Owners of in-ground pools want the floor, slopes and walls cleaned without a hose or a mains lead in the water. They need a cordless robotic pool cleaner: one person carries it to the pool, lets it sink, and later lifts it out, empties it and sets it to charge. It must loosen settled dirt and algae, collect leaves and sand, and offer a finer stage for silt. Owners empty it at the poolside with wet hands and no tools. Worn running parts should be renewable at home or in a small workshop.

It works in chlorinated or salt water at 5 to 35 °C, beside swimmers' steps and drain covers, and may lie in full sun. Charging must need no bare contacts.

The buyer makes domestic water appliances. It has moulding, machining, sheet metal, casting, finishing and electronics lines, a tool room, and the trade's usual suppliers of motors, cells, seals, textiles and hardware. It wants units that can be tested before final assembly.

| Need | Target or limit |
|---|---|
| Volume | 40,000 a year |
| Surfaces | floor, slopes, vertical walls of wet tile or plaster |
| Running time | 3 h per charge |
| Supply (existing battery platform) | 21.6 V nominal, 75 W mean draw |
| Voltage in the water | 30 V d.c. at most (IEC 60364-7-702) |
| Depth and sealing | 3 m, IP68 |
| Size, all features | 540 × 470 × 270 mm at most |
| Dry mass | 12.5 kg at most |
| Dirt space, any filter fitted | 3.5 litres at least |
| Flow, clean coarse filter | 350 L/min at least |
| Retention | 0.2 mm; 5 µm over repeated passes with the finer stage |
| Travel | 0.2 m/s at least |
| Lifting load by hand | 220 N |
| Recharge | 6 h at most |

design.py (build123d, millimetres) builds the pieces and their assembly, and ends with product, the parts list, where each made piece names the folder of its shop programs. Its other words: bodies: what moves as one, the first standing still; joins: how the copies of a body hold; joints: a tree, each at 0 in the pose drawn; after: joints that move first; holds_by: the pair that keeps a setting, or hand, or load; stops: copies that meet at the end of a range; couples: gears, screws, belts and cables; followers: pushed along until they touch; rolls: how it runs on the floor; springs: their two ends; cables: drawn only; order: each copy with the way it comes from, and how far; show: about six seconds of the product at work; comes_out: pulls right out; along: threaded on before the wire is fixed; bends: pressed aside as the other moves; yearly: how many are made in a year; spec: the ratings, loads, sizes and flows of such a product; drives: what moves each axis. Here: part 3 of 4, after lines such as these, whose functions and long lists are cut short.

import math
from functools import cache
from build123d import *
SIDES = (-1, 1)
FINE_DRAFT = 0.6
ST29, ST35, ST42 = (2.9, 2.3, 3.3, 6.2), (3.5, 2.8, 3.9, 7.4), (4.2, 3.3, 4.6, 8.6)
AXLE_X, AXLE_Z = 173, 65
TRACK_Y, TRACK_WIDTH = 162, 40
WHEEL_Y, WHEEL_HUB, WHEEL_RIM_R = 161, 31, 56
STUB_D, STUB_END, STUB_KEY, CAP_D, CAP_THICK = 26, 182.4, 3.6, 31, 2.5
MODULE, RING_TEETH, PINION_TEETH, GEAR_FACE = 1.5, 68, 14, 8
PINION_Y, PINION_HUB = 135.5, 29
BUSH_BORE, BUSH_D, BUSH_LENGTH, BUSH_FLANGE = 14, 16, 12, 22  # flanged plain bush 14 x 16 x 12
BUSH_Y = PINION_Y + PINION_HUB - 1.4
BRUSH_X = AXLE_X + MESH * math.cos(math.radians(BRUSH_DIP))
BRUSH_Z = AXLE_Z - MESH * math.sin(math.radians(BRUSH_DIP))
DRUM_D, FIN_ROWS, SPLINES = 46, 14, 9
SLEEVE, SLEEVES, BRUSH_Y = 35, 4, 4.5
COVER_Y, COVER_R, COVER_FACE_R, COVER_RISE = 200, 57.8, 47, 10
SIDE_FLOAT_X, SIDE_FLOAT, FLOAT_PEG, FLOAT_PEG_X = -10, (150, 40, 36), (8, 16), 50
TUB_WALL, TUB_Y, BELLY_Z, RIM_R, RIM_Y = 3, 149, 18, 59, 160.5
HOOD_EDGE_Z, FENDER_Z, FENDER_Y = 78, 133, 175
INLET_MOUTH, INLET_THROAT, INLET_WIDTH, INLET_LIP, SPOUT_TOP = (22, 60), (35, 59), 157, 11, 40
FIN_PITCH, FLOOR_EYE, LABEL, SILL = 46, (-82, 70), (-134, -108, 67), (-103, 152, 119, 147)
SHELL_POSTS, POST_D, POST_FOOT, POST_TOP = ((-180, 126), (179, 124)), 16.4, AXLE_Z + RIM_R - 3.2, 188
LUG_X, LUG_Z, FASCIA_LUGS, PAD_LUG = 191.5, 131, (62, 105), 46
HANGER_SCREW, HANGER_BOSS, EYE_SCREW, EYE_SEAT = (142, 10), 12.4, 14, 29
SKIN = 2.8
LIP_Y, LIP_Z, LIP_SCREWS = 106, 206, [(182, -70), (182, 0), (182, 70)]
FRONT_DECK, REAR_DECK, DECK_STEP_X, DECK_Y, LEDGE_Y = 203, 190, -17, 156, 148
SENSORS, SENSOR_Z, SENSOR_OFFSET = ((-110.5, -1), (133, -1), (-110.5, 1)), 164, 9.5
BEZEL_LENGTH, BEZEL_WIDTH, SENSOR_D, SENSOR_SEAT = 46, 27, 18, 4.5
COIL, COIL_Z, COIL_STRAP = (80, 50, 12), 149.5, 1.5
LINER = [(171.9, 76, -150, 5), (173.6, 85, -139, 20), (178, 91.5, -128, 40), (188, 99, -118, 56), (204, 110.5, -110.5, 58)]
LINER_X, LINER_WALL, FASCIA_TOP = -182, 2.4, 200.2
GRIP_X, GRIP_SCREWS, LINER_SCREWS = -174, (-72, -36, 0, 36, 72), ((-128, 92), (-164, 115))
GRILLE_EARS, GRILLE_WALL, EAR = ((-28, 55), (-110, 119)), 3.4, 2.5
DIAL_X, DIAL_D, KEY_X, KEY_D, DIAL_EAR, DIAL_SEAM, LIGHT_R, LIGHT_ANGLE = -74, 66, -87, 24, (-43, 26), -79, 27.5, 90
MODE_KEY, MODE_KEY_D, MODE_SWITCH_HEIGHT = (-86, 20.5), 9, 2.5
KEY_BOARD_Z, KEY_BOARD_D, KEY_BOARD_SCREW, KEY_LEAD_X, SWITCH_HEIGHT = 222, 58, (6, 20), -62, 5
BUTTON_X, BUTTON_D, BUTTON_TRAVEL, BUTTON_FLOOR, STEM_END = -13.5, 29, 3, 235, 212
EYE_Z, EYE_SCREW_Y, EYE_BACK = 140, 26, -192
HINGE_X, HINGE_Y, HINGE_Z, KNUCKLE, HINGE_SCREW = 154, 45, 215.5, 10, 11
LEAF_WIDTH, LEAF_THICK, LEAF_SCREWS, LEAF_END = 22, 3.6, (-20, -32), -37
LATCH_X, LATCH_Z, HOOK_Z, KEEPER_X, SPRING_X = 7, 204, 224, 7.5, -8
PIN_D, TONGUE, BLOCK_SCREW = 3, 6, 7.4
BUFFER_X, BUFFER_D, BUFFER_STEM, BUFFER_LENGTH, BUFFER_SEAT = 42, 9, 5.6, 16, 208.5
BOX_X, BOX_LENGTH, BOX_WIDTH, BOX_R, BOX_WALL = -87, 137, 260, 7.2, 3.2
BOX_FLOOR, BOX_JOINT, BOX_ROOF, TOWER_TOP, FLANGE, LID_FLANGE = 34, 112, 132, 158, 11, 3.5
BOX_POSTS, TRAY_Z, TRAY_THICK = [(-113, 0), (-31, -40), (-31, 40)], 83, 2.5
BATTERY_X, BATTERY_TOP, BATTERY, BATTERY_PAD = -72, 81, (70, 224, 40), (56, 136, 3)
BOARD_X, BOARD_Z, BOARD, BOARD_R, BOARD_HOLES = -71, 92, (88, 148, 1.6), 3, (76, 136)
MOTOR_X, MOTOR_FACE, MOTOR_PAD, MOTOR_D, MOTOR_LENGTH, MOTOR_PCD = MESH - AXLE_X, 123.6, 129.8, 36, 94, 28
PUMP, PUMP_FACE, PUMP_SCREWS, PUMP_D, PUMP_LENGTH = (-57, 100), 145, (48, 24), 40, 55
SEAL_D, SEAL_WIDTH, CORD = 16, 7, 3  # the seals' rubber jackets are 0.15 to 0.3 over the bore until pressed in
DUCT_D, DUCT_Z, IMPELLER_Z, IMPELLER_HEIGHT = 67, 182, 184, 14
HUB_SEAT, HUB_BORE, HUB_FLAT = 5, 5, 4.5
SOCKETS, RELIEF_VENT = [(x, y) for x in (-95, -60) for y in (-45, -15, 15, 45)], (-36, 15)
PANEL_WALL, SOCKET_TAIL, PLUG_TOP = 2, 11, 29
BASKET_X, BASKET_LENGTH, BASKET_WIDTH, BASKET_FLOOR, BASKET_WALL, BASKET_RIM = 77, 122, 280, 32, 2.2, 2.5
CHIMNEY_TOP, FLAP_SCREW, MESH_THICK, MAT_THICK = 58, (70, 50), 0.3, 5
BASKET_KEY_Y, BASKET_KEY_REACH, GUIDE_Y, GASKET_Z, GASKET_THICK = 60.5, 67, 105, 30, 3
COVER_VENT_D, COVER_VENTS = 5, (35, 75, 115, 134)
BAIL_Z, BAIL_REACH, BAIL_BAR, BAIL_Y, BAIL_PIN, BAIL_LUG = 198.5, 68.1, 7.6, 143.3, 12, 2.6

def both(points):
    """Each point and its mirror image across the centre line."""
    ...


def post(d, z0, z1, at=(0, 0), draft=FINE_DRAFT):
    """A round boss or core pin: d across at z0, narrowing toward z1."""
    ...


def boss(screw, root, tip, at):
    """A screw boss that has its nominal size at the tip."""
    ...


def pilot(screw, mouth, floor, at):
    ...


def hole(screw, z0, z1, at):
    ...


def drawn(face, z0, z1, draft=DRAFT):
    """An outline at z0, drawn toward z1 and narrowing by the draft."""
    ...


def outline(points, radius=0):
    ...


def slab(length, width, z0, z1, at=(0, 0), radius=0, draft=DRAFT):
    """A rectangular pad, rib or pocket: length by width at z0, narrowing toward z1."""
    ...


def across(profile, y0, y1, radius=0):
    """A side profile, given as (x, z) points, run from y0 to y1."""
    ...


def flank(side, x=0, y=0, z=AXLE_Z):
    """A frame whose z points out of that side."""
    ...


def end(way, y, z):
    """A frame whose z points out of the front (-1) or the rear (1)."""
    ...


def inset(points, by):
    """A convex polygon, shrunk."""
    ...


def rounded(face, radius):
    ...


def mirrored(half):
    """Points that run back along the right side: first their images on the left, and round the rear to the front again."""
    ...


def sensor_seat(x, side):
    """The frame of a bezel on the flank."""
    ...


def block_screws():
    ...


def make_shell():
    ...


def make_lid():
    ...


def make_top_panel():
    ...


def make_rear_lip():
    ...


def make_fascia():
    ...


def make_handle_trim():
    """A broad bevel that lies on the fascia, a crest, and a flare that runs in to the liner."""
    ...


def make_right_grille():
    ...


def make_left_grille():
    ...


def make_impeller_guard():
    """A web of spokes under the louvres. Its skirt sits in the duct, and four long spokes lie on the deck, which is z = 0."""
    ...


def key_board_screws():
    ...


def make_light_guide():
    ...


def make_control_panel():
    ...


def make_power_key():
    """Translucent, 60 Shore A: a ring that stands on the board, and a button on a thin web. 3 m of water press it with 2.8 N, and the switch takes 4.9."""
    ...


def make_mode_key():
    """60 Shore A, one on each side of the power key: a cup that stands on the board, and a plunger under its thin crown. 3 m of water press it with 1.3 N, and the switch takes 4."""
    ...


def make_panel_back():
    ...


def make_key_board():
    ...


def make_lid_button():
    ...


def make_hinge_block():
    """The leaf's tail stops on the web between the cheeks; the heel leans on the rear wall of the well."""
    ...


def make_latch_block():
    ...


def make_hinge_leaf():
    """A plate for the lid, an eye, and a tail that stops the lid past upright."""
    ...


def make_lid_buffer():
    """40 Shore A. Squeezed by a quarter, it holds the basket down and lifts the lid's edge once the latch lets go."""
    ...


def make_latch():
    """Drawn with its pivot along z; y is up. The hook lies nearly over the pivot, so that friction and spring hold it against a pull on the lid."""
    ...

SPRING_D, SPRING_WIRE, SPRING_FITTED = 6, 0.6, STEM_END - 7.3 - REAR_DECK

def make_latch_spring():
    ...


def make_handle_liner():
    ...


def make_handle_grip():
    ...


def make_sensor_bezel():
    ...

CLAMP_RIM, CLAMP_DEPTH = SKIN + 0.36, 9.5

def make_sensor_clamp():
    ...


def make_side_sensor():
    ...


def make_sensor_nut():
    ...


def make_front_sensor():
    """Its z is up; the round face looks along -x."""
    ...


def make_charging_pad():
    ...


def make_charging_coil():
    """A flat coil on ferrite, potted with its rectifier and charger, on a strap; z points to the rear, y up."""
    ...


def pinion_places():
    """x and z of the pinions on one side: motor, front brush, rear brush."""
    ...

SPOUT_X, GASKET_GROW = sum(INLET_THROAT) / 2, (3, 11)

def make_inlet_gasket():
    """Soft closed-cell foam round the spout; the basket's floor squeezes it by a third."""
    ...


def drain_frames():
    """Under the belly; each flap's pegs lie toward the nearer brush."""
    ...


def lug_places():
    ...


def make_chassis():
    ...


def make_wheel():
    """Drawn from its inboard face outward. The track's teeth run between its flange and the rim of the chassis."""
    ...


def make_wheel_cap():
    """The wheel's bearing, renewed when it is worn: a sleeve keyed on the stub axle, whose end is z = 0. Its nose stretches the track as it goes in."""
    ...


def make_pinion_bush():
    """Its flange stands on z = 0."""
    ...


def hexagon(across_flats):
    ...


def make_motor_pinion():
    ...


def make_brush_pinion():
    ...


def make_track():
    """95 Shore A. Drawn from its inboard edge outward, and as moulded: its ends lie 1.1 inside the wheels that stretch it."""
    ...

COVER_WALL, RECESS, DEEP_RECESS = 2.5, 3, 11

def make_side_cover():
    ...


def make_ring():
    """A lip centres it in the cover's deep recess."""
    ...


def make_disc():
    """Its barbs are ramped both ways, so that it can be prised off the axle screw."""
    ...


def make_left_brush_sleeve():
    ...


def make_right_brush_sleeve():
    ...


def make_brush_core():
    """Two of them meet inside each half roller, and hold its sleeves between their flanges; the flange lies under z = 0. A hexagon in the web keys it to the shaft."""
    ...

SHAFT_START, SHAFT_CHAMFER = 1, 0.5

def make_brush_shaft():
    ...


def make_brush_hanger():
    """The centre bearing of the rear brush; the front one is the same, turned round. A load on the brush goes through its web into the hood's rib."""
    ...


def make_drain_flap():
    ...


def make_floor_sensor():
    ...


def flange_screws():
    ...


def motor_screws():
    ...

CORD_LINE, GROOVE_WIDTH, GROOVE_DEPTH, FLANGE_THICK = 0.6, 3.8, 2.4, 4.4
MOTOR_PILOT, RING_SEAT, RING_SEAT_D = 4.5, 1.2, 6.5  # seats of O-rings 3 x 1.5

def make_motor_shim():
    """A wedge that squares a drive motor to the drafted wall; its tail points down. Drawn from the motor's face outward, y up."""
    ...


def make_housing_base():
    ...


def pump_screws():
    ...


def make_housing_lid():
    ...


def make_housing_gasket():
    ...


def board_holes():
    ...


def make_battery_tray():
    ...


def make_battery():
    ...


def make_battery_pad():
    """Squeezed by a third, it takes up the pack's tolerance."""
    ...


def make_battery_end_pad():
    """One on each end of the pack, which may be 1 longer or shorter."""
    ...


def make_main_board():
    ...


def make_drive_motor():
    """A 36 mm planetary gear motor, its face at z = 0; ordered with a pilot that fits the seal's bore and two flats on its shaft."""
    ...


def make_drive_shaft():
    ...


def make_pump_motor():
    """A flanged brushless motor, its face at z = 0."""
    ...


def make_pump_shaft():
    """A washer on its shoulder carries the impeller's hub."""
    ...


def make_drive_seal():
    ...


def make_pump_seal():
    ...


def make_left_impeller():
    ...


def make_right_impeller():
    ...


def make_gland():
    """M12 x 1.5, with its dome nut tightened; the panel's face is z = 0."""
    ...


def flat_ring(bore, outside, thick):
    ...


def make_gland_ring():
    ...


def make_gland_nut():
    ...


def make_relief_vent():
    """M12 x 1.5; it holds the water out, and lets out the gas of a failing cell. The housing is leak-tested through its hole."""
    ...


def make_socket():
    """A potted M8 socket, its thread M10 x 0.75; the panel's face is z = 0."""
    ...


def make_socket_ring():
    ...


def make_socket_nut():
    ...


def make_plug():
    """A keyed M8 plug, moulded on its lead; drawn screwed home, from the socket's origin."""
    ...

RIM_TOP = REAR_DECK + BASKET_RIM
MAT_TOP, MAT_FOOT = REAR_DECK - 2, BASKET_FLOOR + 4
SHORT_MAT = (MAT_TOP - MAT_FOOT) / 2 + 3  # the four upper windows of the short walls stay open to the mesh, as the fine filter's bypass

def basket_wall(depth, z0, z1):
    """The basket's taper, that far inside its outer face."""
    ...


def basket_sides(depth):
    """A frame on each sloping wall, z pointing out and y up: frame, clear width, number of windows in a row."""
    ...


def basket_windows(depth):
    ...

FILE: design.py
def chimney(wall, z0, z1):
    x0, x1 = INLET_THROAT
    return slab(x1 - x0 + 7 + 2 * wall, INLET_WIDTH + 3 + 2 * wall, z0, z1, ((x0 + x1) / 2, 0), 7 + wall)

def make_basket():
    floor, lug_y = BASKET_FLOOR + BASKET_WALL, BAIL_Y - 0.3 - BAIL_LUG / 2
    key = outline([(1.5 - BASKET_LENGTH / 2, -1.3), (1.5 - BASKET_LENGTH / 2, 1.3), (-BASKET_KEY_REACH, 1.1), (-BASKET_KEY_REACH, -1.1)])
    with BuildPart() as basket:
        add([basket_wall(0, RIM_TOP, BASKET_FLOOR), slab(BASKET_LENGTH + 10, BASKET_WIDTH + 10.4, REAR_DECK, RIM_TOP, (BASKET_X, 0), 17)])
        add(basket_wall(BASKET_WALL, RIM_TOP + 1, floor), mode=Mode.SUBTRACT)
        add([chimney(2, floor - 1, CHIMNEY_TOP), *(boss(ST29, floor - 1, CHIMNEY_TOP, at) for at in both([FLAP_SCREW]))]
            + [slab(14, BAIL_LUG, RIM_TOP - 1, BAIL_Z + 5, (BASKET_X, side * lug_y)) for side in SIDES])
        for x, y in both([(BASKET_X, BASKET_KEY_Y)]):  # turned round, the basket stops on these ribs, 40 proud; tabs cover their notches
            add([Pos(x, y) * drawn(key, REAR_DECK + 1, REAR_DECK - 40, FINE_DRAFT), slab(9, 12, REAR_DECK, RIM_TOP, (x - BASKET_KEY_REACH + 1, y), 2)])
        add([chimney(0, BASKET_FLOOR - 1, CHIMNEY_TOP + 1), *basket_windows(0), *(pilot(ST29, CHIMNEY_TOP + 1, floor + 2, at) for at in both([FLAP_SCREW])),
             flank(1, BASKET_X, z=BAIL_Z) * post(PIN_D + 0.3, -150, 150, draft=0)], mode=Mode.SUBTRACT)
    return basket.part


FINE_DEPTH, FINE_FLANGE = BASKET_WALL + MESH_THICK + MAT_THICK, 1


def make_fine_frame():
    """An insert for fine silt; it lifts out for rinsing. Its bypass keeps the loss near 1 kPa however the mats load up, so that the pumps always hold the robot on a wall."""
    with BuildPart() as frame:
        add([basket_wall(FINE_DEPTH, RIM_TOP + 1, BASKET_FLOOR + BASKET_WALL + 0.3), basket_wall(FINE_FLANGE, RIM_TOP + 2, RIM_TOP)])
        add(basket_wall(FINE_DEPTH + 2, RIM_TOP + 3, BASKET_FLOOR), mode=Mode.SUBTRACT)
        add(basket_windows(FINE_DEPTH), mode=Mode.SUBTRACT)
    return frame.part


def panel(width, thick, height=MAT_TOP - MAT_FOOT):
    with BuildPart() as sheet:
        with BuildSketch():
            RectangleRounded(width - 34, height, 3)
        extrude(amount=thick)
    return sheet.part


def make_long_mesh():
    return panel(BASKET_WIDTH, MESH_THICK)


def make_short_mesh():
    return panel(BASKET_LENGTH, MESH_THICK)


def make_long_mat():
    return panel(BASKET_WIDTH, MAT_THICK)


def make_short_mat():
    return panel(BASKET_LENGTH, MAT_THICK, SHORT_MAT)


FLAP, FLAP_THICK, FLAP_EYE, FLAP_TAIL, BAR_THICK = (48, 168), 1.5, 5.8, 7, 2.2


def make_inlet_flap():
    """Its screws lie on the y axis."""
    with BuildPart() as flap:
        with BuildSketch():
            with Locations((FLAP_TAIL - FLAP[0] / 2, 0)):
                RectangleRounded(*FLAP, 6)
            with GridLocations(0, 2 * FLAP_SCREW[1], 1, 2):
                Circle(FLAP_EYE / 2, mode=Mode.SUBTRACT)
        extrude(amount=FLAP_THICK)
    return flap.part


def make_flap_bar():
    """Its two spigots pass through the flap, so that the screws clamp plastic, not rubber."""
    with BuildPart() as bar:
        add([slab(9, 2 * FLAP_SCREW[1] + 40, 0, BAR_THICK, radius=3, draft=2), *(post(FLAP_EYE - 0.1, 0, -FLAP_THICK, (0, side * FLAP_SCREW[1])) for side in SIDES)])
        add([hole(ST29, -2, 4, (0, side * FLAP_SCREW[1])) for side in SIDES], mode=Mode.SUBTRACT)
    return bar.part


COVER_SEAT, COVER_THICK = RIM_TOP + 2, 1.8


def make_basket_cover():
    """Shuts the basket's top, so that the pumps draw through the inlet only. It seats on the fine filter's frame or, with that out, on the basket's rim, where notches round the handle's lugs keep it.
    It has a fin to lift it by; a hole in each cell between its ribs, and one at each end outside its skirt, let the air out."""
    depth = FINE_DEPTH + 2.6
    with BuildPart() as cover:
        add(slab(BASKET_LENGTH - 2, BASKET_WIDTH + 4.6, COVER_SEAT, COVER_SEAT + COVER_THICK, (BASKET_X, 0), 9))
        add(basket_wall(depth, COVER_SEAT, COVER_SEAT - 7))
        add(slab(BASKET_LENGTH - 2 * depth - 3.2, BASKET_WIDTH - 2 * depth - 3.2, COVER_SEAT - 8, COVER_SEAT, (BASKET_X, 0), 3), mode=Mode.SUBTRACT)
        add([slab(BASKET_LENGTH - 2 * depth - 2, 1.3, COVER_SEAT, COVER_SEAT - 6, (BASKET_X, 50 * k), 0, FINE_DRAFT) for k in range(-2, 3)])
        add(slab(1.8, 50, COVER_SEAT + 1, COVER_SEAT + 11, (BASKET_X, 0)))
        add([slab(14.8, 6, COVER_SEAT - 1, COVER_SEAT + 3, (BASKET_X, side * (BAIL_Y - 0.5)), draft=0) for side in SIDES], mode=Mode.SUBTRACT)
        add([post(COVER_VENT_D, COVER_SEAT - 1, COVER_SEAT + 3, at, 0) for at in both([(BASKET_X, y) for y in COVER_VENTS])], mode=Mode.SUBTRACT)
    return cover.part


def make_basket_handle():
    """A bail whose pivot is the y axis. It hangs outside the lugs, so that a load draws its pins in, and folds on the rim, clear of the fine filter."""
    low, flange = RIM_TOP - BAIL_Z, 2.2
    with BuildPart() as bail:
        for bar, corner, half in ((BAIL_BAR, 8, 1.5), (flange, 11, 3.2)):  # the bar's web, then the deeper arms
            with BuildSketch():
                RectangleRounded(2 * BAIL_REACH, 2 * (BAIL_Y + 3.4), 14)
                RectangleRounded(2 * (BAIL_REACH - bar), 2 * BAIL_Y, corner, mode=Mode.SUBTRACT)
                split(bisect_by=Plane.YZ)
            extrude(amount=half, both=True)
        add([flank(side, z=0) * post(7.4, BAIL_Y, BAIL_Y + 9, draft=0) for side in SIDES])
        for x in (BAIL_REACH - flange / 2, BAIL_REACH - BAIL_BAR + flange / 2):  # the bar is an H
            add([slab(flange, 2 * BAIL_Y - 24, face, edge, (x, 0)) for face, edge in ((1.5, 8), (-1.5, low))])
        add(flank(1, z=0) * post(PIN_D - 0.05, -160, 160, draft=0), mode=Mode.SUBTRACT)
    return bail.part


COLLAR_WALL, COLLAR_PLATE, COLLAR_GAP = 2.5, 141.7, 0.1
COLLAR_HALF = [(-107.2, 106), (-79.5, 150.2), (129, 150.2), (148.2, 129)]
COLLAR_SIDE_WALL, COLLAR_FLANGE, COLLAR_FLANGE_X = 3.5, (270, 16), 20
SENSOR_NOTCH, SIDE_NOTCH, NOTCH_DEPTH, LEAD_D = (-98, 121), (-2, 149), 6.2, 3.5
# Self-adhesive closed-cell foam over and under the collar, squeezed by a third
DECK_SEAL, SIDE_SEAL, END_SEAL, SQUEEZED = (5.3, 3), (330, 5, 2), (5, 228, 2), 2 / 3
SIDE_SEAL_X, SIDE_SEAL_Y, END_SEAL_X, COLLAR_STEP = 3, TUB_Y + 3, AXLE_X + 1.3, DECK_STEP_X - SKIN - 0.3
COLLAR_SEAT = FENDER_Z + 3 + SQUEEZED * SIDE_SEAL[2]


def collar_tray(wall):
    """The collar's foot, an upturned tray over the tub."""
    foot = AXLE_Z + RIM_R + COLLAR_GAP
    return slab(2 * (AXLE_X + 3.2 - wall), 2 * (TUB_Y + 3.2 - wall), foot - bool(wall), COLLAR_PLATE - wall, radius=3 - wall)


def collar_flanges():
    """One along the foot of each side wall, so that the suction does not draw the wall off its seals."""
    length, width = COLLAR_FLANGE
    return slab(length, 2 * (SIDE_SEAL_Y + width), COLLAR_SEAT, COLLAR_SEAT + COLLAR_WALL, (COLLAR_FLANGE_X, 0), 8, 2)


def collar_plan(by, wider=0):
    return rounded(inset(mirrored([(x, y + wider) for x, y in COLLAR_HALF]), by), 8 - by)


def collar_shaft(wall, wider=0):
    """The collar's wall. The deck's seals lie on it, on both sides of its step."""
    front, rear = (deck - SKIN - SQUEEZED * DECK_SEAL[1] + wall / 50 for deck in (FRONT_DECK, REAR_DECK))
    step = COLLAR_STEP + wall / 50
    with BuildPart() as shaft:
        add(drawn(collar_plan(wall, wider), COLLAR_PLATE - 1 - wall, front))
        add(across([(step - 0.8, front + 1), (step, rear), (160, rear), (160, front + 1)], -160, 160), mode=Mode.SUBTRACT)
    return shaft.part


def collar_reliefs():
    """Where its rim lies on the seals, between the corners that stand on the hoods, and the way of the front sensor's lead."""
    hood = AXLE_Z + RIM_R
    return [slab(SIDE_SEAL[0] + 2.4, 400, hood - 1, COLLAR_SEAT, (SIDE_SEAL_X, 0), 0, 3.5),
            slab(400, END_SEAL[1] + 0.6, hood - 1, hood + SQUEEZED * END_SEAL[2], draft=5), slab(8, LEAD_D + 1.1, hood - 1, 137.2, (-AXLE_X - 2, 0), 0, 2)]


def collar_notches():
    """The leads are pressed into these, and stay there as the deck comes down."""
    return [slab(LEAD_D + 0.5, 24, deck, deck - SKIN - NOTCH_DEPTH, at, 0, 2) for deck, notch in ((FRONT_DECK, SENSOR_NOTCH), (REAR_DECK, SIDE_NOTCH)) for at in both([notch])]


def make_suction_collar():
    """Closes the tub up to the deck, round basket and pumps, so that these draw through the inlet."""
    with BuildPart() as collar:
        add([collar_tray(0), collar_flanges(), collar_shaft(0, COLLAR_SIDE_WALL - COLLAR_WALL)])
        add([collar_tray(COLLAR_WALL), collar_shaft(COLLAR_WALL)], mode=Mode.SUBTRACT)
        add([*collar_reliefs(), *collar_notches(), *(post(POST_D + 0.8, COLLAR_PLATE + 1, AXLE_Z + RIM_R, at) for at in both(SHELL_POSTS))], mode=Mode.SUBTRACT)
    return collar.part


def deck_seal(way):
    """The front (-1) or rear (1) part of a strip that follows the collar's upper rim."""
    width, thick = DECK_SEAL
    with BuildPart() as seal:
        with BuildSketch():
            add(collar_plan(-0.3))
            add(collar_plan(width - 0.3), mode=Mode.SUBTRACT)
            with Locations((COLLAR_STEP + 0.3 + way * 150.2, 0)):
                Rectangle(300, 400, mode=Mode.INTERSECT)
        extrude(amount=thick)
    return seal.part


def make_front_deck_seal():
    return deck_seal(-1)


def make_rear_deck_seal():
    return deck_seal(1)


def strip(length, width, thick):
    with BuildPart() as seal:
        with BuildSketch():
            RectangleRounded(length, width, 1)
        extrude(amount=thick)
    return seal.part


def make_collar_side_seal():
    return strip(*SIDE_SEAL)


def make_collar_end_seal():
    return strip(*END_SEAL)


# Trim: 10.48 kg displace 10.2 litres, 1.2 of them the four floats, so that about 3 N are left under water, 2 N while air stays in the hollows; buoyancy acts 8 mm over the centre of mass.
# On a wall, with the fine filter in, 2 x 185 L/min give 5 N of jet thrust and over 3 N of suction under the belly. The brush tips take 0.5 N of that,
# and the tracks, at a friction of 0.7, carry 5 N against those 3 N.
FRONT_FLOAT_Z, REAR_FLOAT_Z, FLOAT_GRIP = (COLLAR_PLATE + 0.3, LINER[0][0] - LINER_WALL - 0.8), (160, 184), 0.6


def make_rear_float():
    """Closed-cell foam, pushed over both rear posts."""
    x, y = SHELL_POSTS[1]
    with BuildPart() as foam:
        half = [(LUG_X - 2, COIL[0] / 2 + 2), (x + 19, COIL[0] / 2 + 14), (x + 11, y + 18), (150, y + 18)]
        add(drawn(outline(half + [(px, -py) for px, py in half[::-1]], 6), *REAR_FLOAT_Z, 2))
        add([post(POST_D - FLOAT_GRIP, POST_FOOT, POST_TOP, at) for at in both([(x, y)])], mode=Mode.SUBTRACT)
    return foam.part


def make_front_float():
    """The same foam, over both front posts and under the handle recess."""
    x, y = SHELL_POSTS[0]
    with BuildPart() as foam:
        half = [(-109, y + 27), (x + 8, y + 27), (x - 11, y + 9), (x - 13, y - 12), (x + 12, 70)]
        add(drawn(outline(half + [(px, -py) for px, py in half[::-1]], 5), *FRONT_FLOAT_Z, 2))
        add([post(POST_D - FLOAT_GRIP, POST_FOOT, POST_TOP, at) for at in both([(x, y)])], mode=Mode.SUBTRACT)
    return foam.part


def make_side_float():
    """The same foam, high in the loop of a track: pushed on the side cover's pegs, and shut in by the ribs of the chassis. Drawn from the cover inward, y up."""
    length, height, thick = SIDE_FLOAT
    with BuildPart() as foam:
        add(slab(length, height, 0, thick, (0, height / 2 - 9), 8, 2))
        add([post(FLOAT_PEG[0] - FLOAT_GRIP, -1, FLOAT_PEG[1] + 4, (side * FLOAT_PEG_X, 0), 1) for side in SIDES], mode=Mode.SUBTRACT)
    return foam.part


# ---------------------------------------------------------------- standard parts

def pan_screw(d, length, head, height, point):
    with BuildPart() as screw:
        with BuildSketch(Plane.XZ):
            Polygon((0, -length), (0.1 * d if point > d / 2 else d / 2 - point, -length), (d / 2, point - length), (d / 2, 0), (head / 2, 0), (head / 2, 0.5 * height), (0.33 * head, height), (0, height), align=None)
        revolve(axis=Axis.Z)
        add([Rot(Z=turn) * slab(0.55 * head, 0.14 * head, height + 0.1, 0.4 * height, draft=8) for turn in (0, 90)], mode=Mode.SUBTRACT)
    return screw.part


def make_tapping_screw(size, length):
    return pan_screw(size[0], length, 1.9 * size[0], 0.83 * size[0], 0.8 * size[0])


def make_motor_screw():
    with BuildPart() as screw:
        add([pan_screw(3, 12, 5.8, 2.35, 0.35), post(7.5, 0, 0.7, draft=0)])
    return screw.part


def make_o_ring():
    with BuildPart() as ring:
        Torus(2.25, 0.75)
    return ring.part


def make_pin(length):
    # Drawn without the ridges, 3.2 across, that grip on half its length
    with BuildPart() as pin:
        Cylinder(PIN_D / 2, length, align=(Align.CENTER, Align.CENTER, Align.MIN))
        chamfer(pin.edges().filter_by(GeomType.CIRCLE), 0.3)
    return pin.part


def make_washer():
    return flat_ring(4.3, 9, 0.8)


def make_hub_washer():
    return flat_ring(5.3, 10, 1)


def make_lock_nut():
    with BuildPart() as nut:
        add([drawn(hexagon(7), 0, 3.2, 0), post(6.6, 3.2, 5, draft=12)])
        add(post(4, -1, 6, draft=0), mode=Mode.SUBTRACT)
    return nut.part


# ---------------------------------------------------------------- places

RATIO, BOARD_TOP = RING_TEETH / PINION_TEETH, BOARD_Z + BOARD[2]
CORNERS = [(way, side) for way in SIDES for side in SIDES]  # front left, front right, rear left, rear right
HINGES = [(HINGE_X, side * HINGE_Y, HINGE_Z) for side in SIDES]
CLEVIS_PIN, LID_OPEN, LATCH_OPEN, BAIL_SWING = 20, 100, -9.5, 165


def down(points, z):
    """Screws that go in from above, their heads at z."""
    return [Pos(x, y, z) for x, y in points]


def up(points, z):
    return [Pos(x, y, z) * Rot(X=180) for x, y in points]


def brush_frame(way, side, y):
    """On a brush's axis, turned so that its pinion meshes with the ring gear."""
    angle = side * math.degrees(math.atan2(AXLE_Z - BRUSH_Z, way * (BRUSH_X - AXLE_X)))
    return flank(side, way * BRUSH_X, y, BRUSH_Z) * Rot(Z=angle * (1 - RATIO))


def sleeve_frame(way, side, k):
    """Each sleeve stands two splines further on than the last, so that the rows of both halves twist away from the middle."""
    return brush_frame(way, side, BRUSH_Y + k * SLEEVE) * Rot(Z=side * k * 2 * 360 / SPLINES)


if __name__ == "__main__":
    wheel, cap, track, cover, ring, disc = make_wheel(), make_wheel_cap(), make_track(), make_side_cover(), make_ring(), make_disc()
    motor_pinion, brush_pinion, hanger = make_motor_pinion(), make_brush_pinion(), make_brush_hanger()
    shaft, core, left_sleeve, right_sleeve, mode_key = make_brush_shaft(), make_brush_core(), make_left_brush_sleeve(), make_right_brush_sleeve(), make_mode_key()
    drive_motor, drive_shaft, drive_seal, motor_shim = make_drive_motor(), make_drive_shaft(), make_drive_seal(), make_motor_shim()
    pump_motor, pump_shaft, pump_seal = make_pump_motor(), make_pump_shaft(), make_pump_seal()
    bezel, clamp, sensor, sensor_nut, floor_sensor = make_sensor_bezel(), make_sensor_clamp(), make_side_sensor(), make_sensor_nut(), make_floor_sensor()
    gland_ring, gland_nut, drain_flap, block, leaf = make_gland_ring(), make_gland_nut(), make_drain_flap(), make_hinge_block(), make_hinge_leaf()
    long_mesh, short_mesh, long_mat, short_mat = make_long_mesh(), make_short_mesh(), make_long_mat(), make_short_mat()
    st29x9, st35x9, st35x13, st35x16 = (make_tapping_screw(*size) for size in ((ST29, 9.5), (ST35, 9.5), (ST35, 13), (ST35, 16)))
    st42x19, bush, end_pad, guard, hub_washer = make_tapping_screw(ST42, 19), make_pinion_bush(), make_battery_end_pad(), make_impeller_guard(), make_hub_washer()
    socket, socket_ring, socket_nut, plug = make_socket(), make_socket_ring(), make_socket_nut(), make_plug()
    side_float, side_seal, end_seal = make_side_float(), make_collar_side_seal(), make_collar_end_seal()
    motor_screw, o_ring, washer, lock_nut, pin, bail_pin = make_motor_screw(), make_o_ring(), make_washer(), make_lock_nut(), make_pin(CLEVIS_PIN), make_pin(BAIL_PIN)
    covers, seats, pumps = [flank(side, 0, COVER_Y) for side in SIDES], [sensor_seat(*place) for place in SENSORS], both([PUMP])
    motor_bolts = [flank(side, MOTOR_X, MOTOR_PAD) * Pos(*at) for side in SIDES for at in motor_screws()]
    meshes, mats = [side[0] for side in basket_sides(BASKET_WALL + MESH_THICK)], [side[0] for side in basket_sides(FINE_DEPTH)]
    under_deck, nut_seat = FRONT_DECK - SKIN, IMPELLER_Z + IMPELLER_HEIGHT
    sockets, glands = down(SOCKETS, BOX_ROOF), down([RELIEF_VENT], BOX_ROOF) + up([(KEY_LEAD_X, 0)], FRONT_DECK)
    assembly = Compound(children=[
        Location() * make_chassis(),  # Chassis-1
        *[at * drain_flap for at in drain_frames()],  # Drain flap
        Pos(SPOUT_X, 0, GASKET_Z) * make_inlet_gasket(),  # Inlet gasket-1
        *[flank(side, x, BUSH_Y, z) * bush for side in SIDES for x, z in pinion_places()],  # Pinion bush
        *[Pos(*at, EYE_SEAT) * floor_sensor for at in both([FLOOR_EYE])],  # Floor sensor
        *[at * st29x9 for at in down([(x + s * EYE_SCREW, y) for x, y in both([FLOOR_EYE]) for s in SIDES], EYE_SEAT + 2)],  # Floor sensor screw
        Location() * make_fascia(),  # Fascia-1
        Location() * make_handle_trim(),  # Handle trim-1
        Pos(EYE_BACK, 0, EYE_Z) * make_front_sensor(),  # Front sensor-1
        *[end(1, side * EYE_SCREW_Y, EYE_Z) * Pos(0, 0, EYE_BACK + 2) * st29x9 for side in SIDES],  # Front sensor screw
        *[end(-way, y, LUG_Z) * Pos(0, 0, 2.75 - LUG_X) * st35x13 for way, y in lug_places()],  # Lug screw
        Location() * make_charging_pad(),  # Charging pad-1
        end(1, 0, LUG_Z) * Pos(0, 0, LUG_X) * make_charging_coil(),  # Charging coil-1
        Location() * make_housing_base(),  # Housing base-1
        Location() * make_housing_lid(),  # Housing lid-1
        Pos(BOX_X, 0, BOX_JOINT - GROOVE_DEPTH + CORD / 2) * make_housing_gasket(),  # Housing gasket-1
        *[at * st35x13 for at in down(flange_screws(), BOX_JOINT + LID_FLANGE)],  # Flange screw
        *[at * st42x19 for at in up(BOX_POSTS, BOX_FLOOR - 3)],  # Housing screw
        *[flank(side, MOTOR_X, MOTOR_FACE) * drive_motor for side in SIDES],  # Drive motor
        *[flank(side, MOTOR_X, MOTOR_FACE) * drive_shaft for side in SIDES],  # Drive motor shaft
        *[flank(side, MOTOR_X, MOTOR_FACE + MOTOR_PILOT) * drive_seal for side in SIDES],  # Drive seal
        *[flank(side, MOTOR_X, MOTOR_FACE) * Rot(Z=90 + 90 * side) * motor_shim for side in SIDES],  # Motor shim
        *[at * motor_screw for at in motor_bolts],  # Motor screw
        *[at * Pos(0, 0, -RING_SEAT / 2) * o_ring for at in motor_bolts],  # Screw O-ring
        *[Pos(*at, PUMP_FACE) * pump_motor for at in pumps],  # Pump motor
        *[Pos(*at, PUMP_FACE) * pump_shaft for at in pumps],  # Pump motor shaft
        *[Pos(*at, TOWER_TOP + 5 - SEAL_WIDTH) * pump_seal for at in pumps],  # Pump seal
        *[at * st35x9 for at in up([(x + dx, y + dy) for x, y in pumps for dx, dy in pump_screws()], PUMP_FACE - 2.5)],  # Pump screw
        Pos(*pumps[0], IMPELLER_Z) * make_left_impeller(),  # Left impeller-1
        Pos(*pumps[1], IMPELLER_Z) * make_right_impeller(),  # Right impeller-1
        *[Pos(*at, IMPELLER_Z + HUB_SEAT - 1) * hub_washer for at in pumps],  # Hub washer
        *[Pos(*at, nut_seat) * washer for at in pumps],  # Impeller washer
        *[Pos(*at, nut_seat + 0.8) * lock_nut for at in pumps],  # Impeller nut
        Pos(BATTERY_X, 0, BATTERY_TOP) * make_battery(),  # Battery-1
        Pos(BATTERY_X, 0, BATTERY_TOP) * make_battery_pad(),  # Battery pad-1
        *[flank(side, BATTERY_X, BATTERY[1] / 2, BATTERY_TOP - BATTERY[2] / 2) * end_pad for side in SIDES],  # Battery end pad
        Location() * make_battery_tray(),  # Battery tray-1
        *[at * st35x13 for at in down(BOX_POSTS, TRAY_Z + TRAY_THICK)],  # Tray screw
        Pos(BOARD_X, 0, BOARD_Z) * make_main_board(),  # Main board-1
        *[at * st29x9 for at in down([(BOARD_X + x, y) for x, y in board_holes()], BOARD_TOP)],  # Board screw
        *[at * socket for at in sockets[:-1]],  # Lead socket
        *[at * plug for at in sockets[:-1]],  # Lead plug
        sockets[-1] * socket,  # Coil socket-1
        sockets[-1] * plug,  # Coil plug-1
        *[at * Pos(0, 0, -0.1) * socket_ring for at in sockets],  # Socket ring
        *[at * Pos(0, 0, -PANEL_WALL) * socket_nut for at in sockets],  # Socket nut
        glands[0] * make_relief_vent(),  # Relief vent-1
        glands[1] * make_gland(),  # Cable gland-1
        *[at * Pos(0, 0, -0.1) * gland_ring for at in glands],  # Gland ring
        *[at * Pos(0, 0, -PANEL_WALL) * gland_nut for at in glands],  # Gland nut
        Location() * make_suction_collar(),  # Suction collar-1
        *[Pos(SIDE_SEAL_X, side * SIDE_SEAL_Y, FENDER_Z + 3) * side_seal for side in SIDES],  # Collar side seal
        *[Pos(way * END_SEAL_X, 0, AXLE_Z + RIM_R) * end_seal for way in SIDES],  # Collar end seal
        Pos(0, 0, FRONT_DECK - SKIN - DECK_SEAL[1]) * make_front_deck_seal(),  # Front deck seal-1
        Pos(0, 0, REAR_DECK - SKIN - DECK_SEAL[1]) * make_rear_deck_seal(),  # Rear deck seal-1
        Location() * make_front_float(),  # Front float-1
        Location() * make_rear_float(),  # Rear float-1
        Location() * make_shell(),  # Shell-1
        *[at * st42x19 for at in up(both(SHELL_POSTS), POST_TOP - 3)],  # Shell screw
        *[at * bezel for at in seats],  # Sensor bezel
        *[at * clamp for at in seats],  # Sensor clamp
        *[at * Pos(SENSOR_OFFSET, 0) * sensor for at in seats],  # Side sensor
        *[at * Pos(SENSOR_OFFSET, 0, -CLAMP_DEPTH) * sensor_nut for at in seats],  # Sensor nut
        Location() * make_top_panel(),  # Top panel-1
        Location() * make_left_grille(),  # Left grille-1
        Location() * make_right_grille(),  # Right grille-1
        *[Pos(*at, FRONT_DECK) * guard for at in pumps],  # Impeller guard
        Location() * make_control_panel(),  # Control panel-1
        Location() * make_light_guide(),  # Light guide-1
        Location() * make_power_key(),  # Power key-1
        *[Pos(0, side * MODE_KEY[1]) * mode_key for side in SIDES],  # Mode key
        Location() * make_panel_back(),  # Panel back-1
        Pos(DIAL_X, 0, KEY_BOARD_Z) * make_key_board(),  # Key board-1
        *[at * st29x9 for at in up(key_board_screws(), KEY_BOARD_Z)],  # Key board screw
        Location() * make_handle_liner(),  # Handle liner-1
        Location() * make_handle_grip(),  # Handle grip-1
        *[at * st35x16 for at in up(both([*GRILLE_EARS, DIAL_EAR]), under_deck) + up(both(LINER_SCREWS[:1]), under_deck - EAR)],  # Deck screw
        *[at * st35x13 for at in up(both(LINER_SCREWS[1:]), under_deck - EAR)],  # Liner screw
        *[at * st35x9 for at in up([(GRIP_X, y) for y in GRIP_SCREWS], under_deck + 3.7)],  # Grip screw
        Location() * make_rear_lip(),  # Rear lip-1
        *[at * st29x9 for at in up(LIP_SCREWS, LIP_Z - SKIN)],  # Lip screw
        Location() * make_lid_button(),  # Lid button-1
        Pos(BUTTON_X, 0, STEM_END - 0.8) * washer,  # Button washer-1
        up([(BUTTON_X, 0)], STEM_END - 0.8)[0] * st35x13,  # Button screw-1
        Pos(LATCH_X, 0, LATCH_Z) * make_latch_block(),  # Latch block-1
        flank(-1, LATCH_X, z=LATCH_Z) * make_latch(),  # Latch-1
        Pos(SPRING_X, 0, REAR_DECK) * make_latch_spring(),  # Latch spring-1
        *[Pos(*at) * block for at in HINGES],  # Hinge block
        *[flank(1, x, y - CLEVIS_PIN / 2, z) * pin for x, y, z in [*HINGES, (LATCH_X, 0, LATCH_Z)]],  # Pivot pin
        *[at * st29x9 for at in up(block_screws(), REAR_DECK - SKIN)],  # Block screw
        Location() * make_lid(),  # Lid-1
        *[Pos(*at) * leaf for at in HINGES],  # Hinge leaf
        *[at * st29x9 for at in up([(x + dx, y) for x, y, z in HINGES for dx in LEAF_SCREWS], HINGE_Z - LEAF_THICK)],  # Leaf screw
        Pos(BUFFER_X, 0, BUFFER_SEAT) * make_lid_buffer(),  # Lid buffer-1
        Location() * make_basket(),  # Basket-1
        *[at * long_mesh for at in meshes[::2]],  # Long mesh
        *[at * short_mesh for at in meshes[1::2]],  # Short mesh
        Pos(FLAP_SCREW[0], 0, CHIMNEY_TOP) * make_inlet_flap(),  # Inlet flap-1
        Pos(FLAP_SCREW[0], 0, CHIMNEY_TOP + FLAP_THICK) * make_flap_bar(),  # Flap bar-1
        *[at * st29x9 for at in down(both([FLAP_SCREW]), CHIMNEY_TOP + FLAP_THICK + BAR_THICK)],  # Flap screw
        Location() * make_fine_frame(),  # Fine filter frame-1
        *[at * long_mat for at in mats[::2]],  # Long filter mat
        *[at * Pos(0, (SHORT_MAT - MAT_TOP + MAT_FOOT) / 2) * short_mat for at in mats[1::2]],  # Short filter mat
        Location() * make_basket_cover(),  # Basket cover-1
        Pos(BASKET_X, 0, BAIL_Z) * make_basket_handle(),  # Basket handle-1
        *[flank(side, BASKET_X, BAIL_Y - 0.3 - BAIL_LUG, BAIL_Z) * bail_pin for side in SIDES],  # Handle pin
        *[Rot(Z=90 - 90 * way) * hanger for way in SIDES],  # Brush hanger
        *[at * st35x13 for at in up(both([(-HANGER_SCREW[0], HANGER_SCREW[1]), HANGER_SCREW]), BELLY_Z - 3)],  # Hanger screw
        *[brush_frame(*corner, SHAFT_START) * shaft for corner in CORNERS],  # Brush shaft
        *[brush_frame(*corner, BRUSH_Y + k * SLEEVE) * Rot(X=turn) * core for corner in CORNERS for k, turn in ((0, 0), (SLEEVES, 180))],  # Brush core
        *[sleeve_frame(way, -1, k) * left_sleeve for way in SIDES for k in range(SLEEVES)],  # Left brush sleeve
        *[sleeve_frame(way, 1, k) * right_sleeve for way in SIDES for k in range(SLEEVES)],  # Right brush sleeve
        *[brush_frame(*corner, PINION_Y) * brush_pinion for corner in CORNERS],  # Brush pinion
        *[flank(side, MOTOR_X, PINION_Y) * motor_pinion for side in SIDES],  # Motor pinion
        *[flank(side, way * AXLE_X, WHEEL_Y) * wheel for way, side in CORNERS],  # Wheel

        *[flank(side, 0, TRACK_Y) * track for side in SIDES],  # Track
        *[flank(side, way * AXLE_X, STUB_END) * cap for way, side in CORNERS],  # Wheel cap
        *[flank(side, way * AXLE_X, STUB_END + CAP_THICK + COVER_WALL * (way < 0)) * st42x19 for way, side in CORNERS],  # Axle screw
        *[at * cover for at in covers],  # Side cover
        *[Pos(SIDE_FLOAT_X, side * (COVER_Y + 1.5), AXLE_Z) * Rot(Z=90 - 90 * side) * Rot(X=90) * side_float for side in SIDES],  # Side float
        *[at * Pos(-AXLE_X, 0) * ring for at in covers],  # Ring
        *[at * Pos(-AXLE_X, 0) * disc for at in covers],  # Centre disc
    ])


# ---------------------------------------------------------------- the product

BLACK, GLOSS, GRAPHITE, SILVER = "#26252b plastic", "#2c2a33 paint", "#37363f plastic", "#85879b paint"
UP, DOWN, FORWARD, BACK = [0, 0, 1], [0, 0, -1], [-1, 0, 0], [1, 0, 0]
HANDS = ("left", "right")


def made(name, material, finish, **more):
    return {name: {"folder": name.lower().replace(" ", "_"), "material": material, "finish": finish, **more}}


def screws(size, *names):
    return {name: {"bought": size, "material": "stainless steel 316", "finish": "stainless steel"} for name in names}


def unit(name, bought, material, finish, grams, *threads):
    return {name: {"bought": bought, "material": material, "finish": finish, "grams": grams, **({"threads": list(threads)} if threads else {})}}


def thread(male, d, pitch, z0, z1, at=(0, 0)):
    return {"male": male, "d": d, "pitch": pitch, "from": [*at, z0], "to": [*at, z1]}


def copies(name, first, last=None):
    return [f"{name}-{k}" for k in range(first, (last or first) + 1)]


def put(names, way=None, travel=60, **more):
    return {"put": names.split(", ") if isinstance(names, str) else names, **({"from": way, "travel": travel} if way else {}), **more}


def from_sides(name, travel=50, each=1, first=1, sign=1):
    """The left copies from the left, then the right ones from the right."""
    return [put(copies(name, first + k * each, first + k * each + each - 1), [0, sign * side, 0], travel) for k, side in enumerate(SIDES)]


def lead(d, *points):
    """A cable through points of x, y, z and direction."""
    return {"d": d, "finish": "black rubber", "through": [["frame", list(p[:3]), list(p[3])] for p in points]}


def pigtail(k):
    """From a socket to its plug on the main board, in a loop that lets the housing's lid lift 70."""
    x, y = SOCKETS[k]
    way, z = math.copysign(1, x - BOARD_X), BOX_JOINT - 2
    return lead(2.5, (x, y, BOX_ROOF - SOCKET_TAIL, DOWN), (x + way * 12, y - 6, z + 1, [way, -0.4, -0.1]), (x + way * 26, y - 8, z, [way, 0, 0]), (x + way * 34, y, z, RIGHT),
                (x + way * 26, y + 8, z, [-way, 0, 0]), (x + way * 12, y + 6, z - 2, [-way, -0.4, -0.3]), (x, y, BOARD_TOP, DOWN))


def from_plug(k, *points):
    """An outside lead, from its plug on the housing."""
    return lead(LEAD_D, (*SOCKETS[k], BOX_ROOF + PLUG_TOP, UP), *points)


def to_the_front(side):
    """Out through a notch in the suction collar, into a service loop on the front float."""
    out, x, z = [0, side, 0], SENSOR_NOTCH[0], FRONT_DECK - SKIN - NOTCH_DEPTH + LEAD_D / 2
    return [(-96, side * 52, 188, [-0.1, side * 0.75, 0.65]), (x, side * 76, z, out), (x, side * 132, z, out), (-113, side * 148, 194, FORWARD), (-146, side * 148, 189, FORWARD),
            (-158, side * 136, 187, [0, -side, 0]), (-146, side * 124, 186, BACK), (-118, side * 130, 186, [1, side * 0.6, 0]), (-101, side * 143, 172, [0.2, side * 0.2, -1])]


def to_the_rear(side):
    """Out through a notch in the suction collar, and back along its outside, with slack."""
    out, x, z = [0, side, 0], SIDE_NOTCH[0], REAR_DECK - SKIN - NOTCH_DEPTH + LEAD_D / 2
    return [(-42, side * 48, 175, BACK), (x, side * 80, 177, out), (x, side * 138, z, out), (x, side * 150, z, out), (x + 13, side * 162, 178, [1, 0, -0.9]), (60, side * 162, 146, BACK)]


def sensor_tail(k):
    seat = sensor_seat(*SENSORS[k])
    return (*(seat * Pos(SENSOR_OFFSET, 0, -20)).position, tuple(Plane(seat).z_dir))


def sleeve_copies(n):
    first = SLEEVES * ((n - 1) // 2) + 1
    return copies(f"{HANDS[(n - 1) % 2].title()} brush sleeve", first, first + SLEEVES - 1)


def brush_copies(n):
    return [f"Brush shaft-{n}", f"Brush pinion-{n}", *copies("Brush core", 2 * n - 1, 2 * n), *sleeve_copies(n)]


def brush_steps(n, side):
    out = [0, side, 0]
    return {"group": f"brush half {n}", "steps": [
        put(f"Brush core-{2 * n - 1}"), put(f"Brush shaft-{n}", out, 90), *(put([name], out, 160) for name in sleeve_copies(n)), put(f"Brush core-{2 * n}", out, 90)]}


def sensor_steps(k):
    out = list(Plane(sensor_seat(*SENSORS[k - 1])).z_dir)
    inward = [-v for v in out]
    return [put(f"Sensor bezel-{k}", out, 20), put(f"Side sensor-{k}", out, 30), put(f"Sensor clamp-{k}", inward, 25), put(f"Sensor nut-{k}", inward, 20)]


def filter_steps(long, short, depth, sign):
    names = [f"{long}-1", f"{short}-1", f"{long}-2", f"{short}-2"]
    return [put([name], [sign * v for v in Plane(side[0]).z_dir], 20) for name, side in zip(names, basket_sides(depth))]


def hinge(name, at, axis, on="frame", **more):
    return {"name": name, "type": "hinge", "on": on, "moves": name, "at": list(at), "axis": axis, **more}


DRIVE_UNIT = "brushless planetary gear motor 36 mm, 21.6 V 20 W, 27:1, 170 rpm, 0.7 N m, with Hall sensor encoder"
PUMP_UNIT = "brushless pump motor 40 mm, 21.6 V 35 W, 2800 rpm, 0.095 N m, with Hall sensor encoder"
SOCKET_THREADS, PLUG_THREAD = (thread(True, 10, 0.75, 1, -SOCKET_TAIL), thread(False, 8, 1, 4, -3)), thread(True, 8, 1, 4, -2.5)
WHEELS = [f"{hand} {place} wheel" for place in ("front", "rear") for hand in HANDS]
BRUSHES = [f"{hand} {place} brush" for place in ("front", "rear") for hand in HANDS]
LEFT, RIGHT = [0, -1, 0], [0, 1, 0]

LID_COPIES = ["Lid-1", "Lid buffer-1", *copies("Hinge leaf", 1, 2), *copies("Leaf screw", 1, 4)]

product = {
    "name": "Cordless tracked robotic pool cleaner",
    "yearly": 40000,
    "pieces": {
        **made("Chassis", "ABS", GRAPHITE), **made("Shell", "ABS", SILVER), **made("Fascia", "ASA", GRAPHITE), **made("Handle trim", "ASA", SILVER),
        **made("Handle liner", "PC-ABS", "#121115 plastic"), **made("Handle grip", "PC-ABS", "#12a5ad plastic"), **made("Top panel", "PC-ABS", GLOSS), **made("Lid", "PC-ABS", GLOSS),
        **made("Rear lip", "ASA", GRAPHITE), **made("Left grille", "ABS", SILVER), **made("Right grille", "ABS", SILVER),
        **made("Control panel", "PC", GRAPHITE), **made("Panel back", "PC", BLACK), **made("Light guide", "PC", "clear"), **made("Power key", "silicone", "#d9a088 translucent plastic"), **made("Mode key", "silicone", "#4a4956 plastic"), **made("Key board", "FR4", "green"),
        **made("Lid button", "ASA", BLACK), **made("Latch", "acetal (POM)", BLACK), **made("Latch block", "acetal (POM)", BLACK), **made("Latch spring", "stainless steel 304", "stainless steel"),
        **made("Hinge block", "acetal (POM)", BLACK), **made("Hinge leaf", "PBT-GF30", BLACK), **made("Lid buffer", "silicone", BLACK), **made("Suction collar", "ABS", BLACK), **made("Battery pad", "foam", "dark grey"),
        **made("Battery end pad", "foam", "dark grey"), **made("Inlet gasket", "foam", "dark grey"), **made("Impeller guard", "ASA", BLACK),
        **made("Sensor bezel", "ASA", "#4a4956 plastic"), **made("Sensor clamp", "ABS", BLACK), **made("Charging pad", "ASA", GRAPHITE),
        **made("Side cover", "ASA", "#2f2e36 plastic"), **made("Ring", "PC", "#0cd6e0 plastic"), **made("Centre disc", "ASA", "#2f2e36 plastic"),
        **made("Track", "TPU", "#2b2a30 plastic"), **made("Wheel", "acetal (POM)", "dark grey plastic"), **made("Wheel cap", "HDPE", "dark grey plastic"),
        **made("Motor pinion", "acetal (POM)", "white plastic"), **made("Brush pinion", "acetal (POM)", "white plastic"),
        **made("Left brush sleeve", "TPU", "#1c1b20 plastic"), **made("Right brush sleeve", "TPU", "#1c1b20 plastic"),
        **made("Brush core", "ABS", BLACK), **made("Brush shaft", "stainless steel 316", "stainless steel"),
        **made("Brush hanger", "acetal (POM)", BLACK), **made("Drain flap", "silicone", BLACK),
        **made("Housing base", "PBT-GF30 V0", BLACK), **made("Housing lid", "PBT-GF30 V0", BLACK),  # glass-filled PBT, flame-retardant
        **made("Motor shim", "PBT-GF30", BLACK), **made("Housing gasket", "silicone", "#c0452e plastic"), **made("Battery tray", "PC-ABS V0", BLACK), **made("Main board", "FR4", "green"),
        **made("Left impeller", "PP-GF30", BLACK), **made("Right impeller", "PP-GF30", BLACK), **made("Front float", "foam", "dark grey"), **made("Rear float", "foam", "dark grey"), **made("Side float", "foam", "dark grey"),
        **made("Front deck seal", "foam", "dark grey"), **made("Rear deck seal", "foam", "dark grey"), **made("Collar side seal", "foam", "dark grey"), **made("Collar end seal", "foam", "dark grey"),
        **made("Basket", "PP", "#5b6770 plastic"), **made("Fine filter frame", "PP", "#5b6770 plastic"), **made("Basket cover", "PP", "#5b6770 plastic"), **made("Basket handle", "PP-GF30", "#5b6770 plastic"),
        **made("Long mesh", "fabric", "white"), **made("Short mesh", "fabric", "white"),  # polyester, 180 micron
        **made("Long filter mat", "felt", "white"), **made("Short filter mat", "felt", "white"),  # 3 micron
        **made("Inlet flap", "silicone", "light grey plastic"), **made("Flap bar", "PP", "#5b6770 plastic"),
        **unit("Drive motor", DRIVE_UNIT, "steel", "zinc steel", 480, *(thread(False, 3, 0.5, 0, -8, at) for at in motor_screws())),
        **unit("Drive motor shaft", DRIVE_UNIT, "stainless steel 316", "stainless steel", 13),
        **unit("Pump motor", PUMP_UNIT, "steel", "blackened steel", 400),
        **unit("Pump motor shaft", PUMP_UNIT, "stainless steel 316", "stainless steel", 16, thread(True, 4, 0.7, IMPELLER_Z + IMPELLER_HEIGHT - PUMP_FACE + 6.5, IMPELLER_Z + IMPELLER_HEIGHT - PUMP_FACE - 0.2)),
        **unit("Drive seal", "rotary shaft seal 8 x 16 x 7, double lip, FKM", "rubber FKM", "black rubber", 2),
        **unit("Pump seal", "rotary shaft seal 6 x 16 x 7, double lip, FKM", "rubber FKM", "black rubber", 2),
        **unit("Battery", "lithium-ion battery pack 21.6 V 10.4 Ah, 6S4P 18650, with protection board, fuse and thermistor", "PVC", "blue plastic", 1300),
        **unit("Charging coil", "wireless charging receiver with constant-current, constant-voltage charger, 25.2 V 2.5 A, potted", "ABS", BLACK, 105),
        **unit("Side sensor", "underwater ultrasonic range sensor 3.3 to 5 V, M16 x 1, potted", "PBT-GF30", BLACK, 16, thread(True, 16, 1, -20, -SENSOR_SEAT - 1.5)),
        **unit("Sensor nut", "nylon panel nut M16 x 1", "PA6", BLACK, 1, thread(False, 16, 1, 0, -4)),
        **unit("Front sensor", "underwater wide-angle ultrasonic range sensor 3.3 to 5 V, potted", "PBT-GF30", BLACK, 32),
        **unit("Floor sensor", "underwater infrared range sensor 3.3 to 5 V, potted", "PC", BLACK, 6),
        **unit("Cable gland", "nylon M12 x 1.5 cable gland, for leads of 3 to 6.5 mm, IP68", "PA6", BLACK, 3.5, thread(True, 12, 1.5, 1, -7)),
        **unit("Relief vent", "pressure relief vent M12 x 1.5, opens outward at 0.2 bar, IP68", "PA6", BLACK, 3, thread(True, 12, 1.5, 1, -7)),
        **unit("Gland ring", "flat sealing ring 12 x 15 x 1.2, EPDM", "rubber EPDM", "black rubber", 0.1), **unit("Gland nut", "nylon locknut M12 x 1.5", "PA6", BLACK, 1, thread(False, 12, 1.5, 0, -5)),
        **unit("Lead socket", "potted panel socket M8 A, 4 pins, 30 V, 3 A, with pigtail, IP68", "PA6", BLACK, 4, *SOCKET_THREADS),
        **unit("Coil socket", "potted panel socket M8 A, 3 pins, 60 V, 3 A, with pigtail, IP68", "PA6", BLACK, 4, *SOCKET_THREADS),  # three pins, so that no other lead fits it
        **unit("Lead plug", "moulded cable plug M8 A, 4 pins, 30 V, 3 A, IP68", "PA6", BLACK, 3, PLUG_THREAD), **unit("Coil plug", "moulded cable plug M8 A, 3 pins, 60 V, 3 A, IP68", "PA6", BLACK, 3, PLUG_THREAD),
        **unit("Socket ring", "flat sealing ring 10 x 13 x 1.2, EPDM", "rubber EPDM", "black rubber", 0.1), **unit("Socket nut", "nylon locknut M10 x 0.75", "PA6", BLACK, 0.2, thread(False, 10, 0.75, 0, -2.5)),
        **unit("Pinion bush", f"flanged plain bush {BUSH_BORE} x {BUSH_D} x {BUSH_LENGTH}, flange {BUSH_FLANGE}, plastic", "filled pa6 with solid lubricant", "dark grey plastic", 1.08),
        "Screw O-ring": {"bought": "ORING 3x1.5", "material": "rubber EPDM"},
        **screws("TAPPING 2.9x9.5", "Floor sensor screw", "Front sensor screw", "Board screw", "Key board screw", "Block screw", "Leaf screw", "Flap screw", "Lip screw"),
        **screws("TAPPING 3.5x9.5", "Pump screw", "Grip screw"), **screws("TAPPING 3.5x16", "Deck screw"),
        **screws("TAPPING 3.5x13", "Lug screw", "Flange screw", "Tray screw", "Liner screw", "Button screw", "Hanger screw"),
        **screws("TAPPING 4.2x19", "Housing screw", "Shell screw", "Axle screw"),
        **unit("Motor screw", "collar pan head screw DIN 967 M3 x 12, with thread lock", "stainless steel 316", "stainless steel", 1.1, thread(True, 3, 0.5, 0, -12)),
        **screws("ISO7089 M4", "Impeller washer", "Button washer"), **screws("ISO7089 M5", "Hub washer"), **screws("ISO10511 M4", "Impeller nut"),
        **unit("Pivot pin", f"half-grooved pin ISO 8745 {PIN_D} x {CLEVIS_PIN}", "stainless steel 316", "stainless steel", 1.1),
        **unit("Handle pin", f"half-grooved pin ISO 8741 {PIN_D} x {BAIL_PIN}", "stainless steel 316", "stainless steel", 0.7),
    },
    "bodies": {
        "frame": ["Chassis-1"],
        **{name: [f"Wheel-{n}"] for n, name in enumerate(WHEELS, 1)},
        **{name: brush_copies(n) for n, name in enumerate(BRUSHES, 1)},
        **{f"{hand} motor": [f"Drive motor shaft-{n}", f"Motor pinion-{n}"] for n, hand in enumerate(HANDS, 1)},
        **{f"{hand} pump": [f"Pump motor shaft-{n}", f"{hand.title()} impeller-1", f"Hub washer-{n}", f"Impeller washer-{n}", f"Impeller nut-{n}"] for n, hand in enumerate(HANDS, 1)},
        "lid": LID_COPIES,
        "latch": ["Latch-1"],
        "button": ["Lid button-1", "Button washer-1", "Button screw-1"],
        "basket": ["Basket-1", "Fine filter frame-1", "Basket cover-1", "Inlet flap-1", "Flap bar-1", *(c for name in ("Long mesh", "Short mesh", "Long filter mat", "Short filter mat", "Flap screw") for c in copies(name, 1, 2))],
        "basket handle": ["Basket handle-1", *copies("Handle pin", 1, 2)],
    },
    "joins": [
        ["Handle trim-1", "Fascia-1", "weld"], ["Panel back-1", "Control panel-1", "weld"], ["Light guide-1", "Control panel-1", "weld"], ["Power key-1", "Control panel-1", "press"], ["Battery pad-1", "Battery tray-1", "glue"],
        ["Fine filter frame-1", "Basket-1", "rests"], ["Basket cover-1", "Fine filter frame-1", "rests"], ["Lid buffer-1", "Lid-1", "press"],
        ["Front float-1", "Chassis-1", "press"], ["Rear float-1", "Chassis-1", "press"], ["Pivot pin-3", "Latch block-1", "press"], ["Inlet gasket-1", "Chassis-1", "glue"],
        ["Front deck seal-1", "Shell-1", "glue"], ["Rear deck seal-1", "Shell-1", "glue"],
        *([name, "Chassis-1", "snap"] for name in copies("Drain flap", 1, 4)), *([name, "Chassis-1", "press"] for name in copies("Pinion bush", 1, 6)),
        *(join for n in (1, 2) for join in (
            [f"Impeller guard-{n}", "Shell-1", "press"], [f"Mode key-{n}", "Control panel-1", "press"], [f"Battery end pad-{n}", "Battery-1", "glue"],
            [f"Side float-{n}", f"Side cover-{n}", "press"], [f"Collar side seal-{n}", "Chassis-1", "glue"], [f"Collar end seal-{n}", "Chassis-1", "glue"],
            [f"Side cover-{n}", "Chassis-1", "snap"], [f"Centre disc-{n}", f"Side cover-{n}", "snap"], [f"Pivot pin-{n}", f"Hinge block-{n}", "press"],
            [f"Drive seal-{n}", "Housing base-1", "press"], [f"Pump seal-{n}", "Housing lid-1", "press"], [f"Handle pin-{n}", "Basket handle-1", "press"],
            [f"Long mesh-{n}", "Basket-1", "weld"], [f"Short mesh-{n}", "Basket-1", "weld"],
            [f"Long filter mat-{n}", "Fine filter frame-1", "weld"], [f"Short filter mat-{n}", "Fine filter frame-1", "weld"])),
        *([name, f"Brush core-{2 * n - 1 + 2 * k // SLEEVES}", "press"] for n in range(1, 5) for k, name in enumerate(sleeve_copies(n))),
    ],
    "joints": [
        *(hinge(name, (way * AXLE_X, side * (WHEEL_Y + WHEEL_HUB / 2), AXLE_Z), LEFT) for name, (way, side) in zip(WHEELS, CORNERS)),
        *(hinge(name, (way * BRUSH_X, side * TUB_Y, BRUSH_Z), LEFT) for name, (way, side) in zip(BRUSHES, CORNERS)),
        *(hinge(f"{hand} motor", (MOTOR_X, side * MOTOR_FACE, AXLE_Z), LEFT) for hand, side in zip(HANDS, SIDES)),
        *(hinge(f"{hand} pump", (*at, PUMP_FACE), UP) for hand, at in zip(HANDS, both([PUMP]))),
        {"name": "button", "type": "slide", "on": "frame", "moves": "button", "at": [BUTTON_X, 0, BUTTON_FLOOR], "axis": DOWN, "range": [0, BUTTON_TRAVEL], "holds_by": "hand"},
        hinge("latch", (LATCH_X, 0, LATCH_Z), RIGHT, range=[LATCH_OPEN, 0]),
        hinge("lid", (HINGE_X, 0, HINGE_Z), RIGHT, range=[0, LID_OPEN], after={"button": BUTTON_TRAVEL}, holds_by="hand"),
        {"name": "basket", "type": "slide", "on": "frame", "moves": "basket", "at": [BASKET_X, 0, REAR_DECK], "axis": UP, "range": [0, 230],
         "after": {"button": BUTTON_TRAVEL, "lid": LID_OPEN}, "comes_out": True, "holds_by": "hand"},
        hinge("basket handle", (BASKET_X, 0, BAIL_Z), LEFT, "basket", range=[0, BAIL_SWING], after={"button": BUTTON_TRAVEL, "lid": LID_OPEN}, holds_by="hand"),
    ],
    "stops": [{"joint": "button", "at": 0, "between": ["Button washer-1", "Top panel-1"]}, {"joint": "button", "at": BUTTON_TRAVEL, "between": ["Lid button-1", "Top panel-1"]},
              {"joint": "lid", "at": LID_OPEN, "between": ["Hinge leaf-1", "Hinge block-1"]}, {"joint": "basket", "at": 0, "between": ["Basket-1", "Shell-1"]}],
    "couples": [
        *({"follows": f"{hand} motor", "drive": WHEELS[k], "ratio": RATIO, "between": [f"Motor pinion-{k + 1}", f"Wheel-{k + 1}"]} for k, hand in enumerate(HANDS)),
        *({"follows": WHEELS[k + 2], "drive": WHEELS[k], "between": [f"Wheel-{k + 3}", f"Wheel-{k + 1}"], "belt": f"Track-{k + 1}"} for k in range(2)),
        *({"follows": BRUSHES[k], "drive": WHEELS[k], "ratio": RATIO, "between": [f"Brush pinion-{k + 1}", f"Wheel-{k + 1}"]} for k in range(4)),
    ],
    "followers": [{"joint": "latch", "between": ["Latch-1", "Button screw-1"], "toward": 1}],
    "bends": [["Lid buffer-1", "Basket cover-1"]],
    "springs": [{"copy": "Latch spring-1", "from": ["frame", [SPRING_X, 0, REAR_DECK]], "to": ["latch", [SPRING_X, 0, REAR_DECK + SPRING_FITTED]]}],
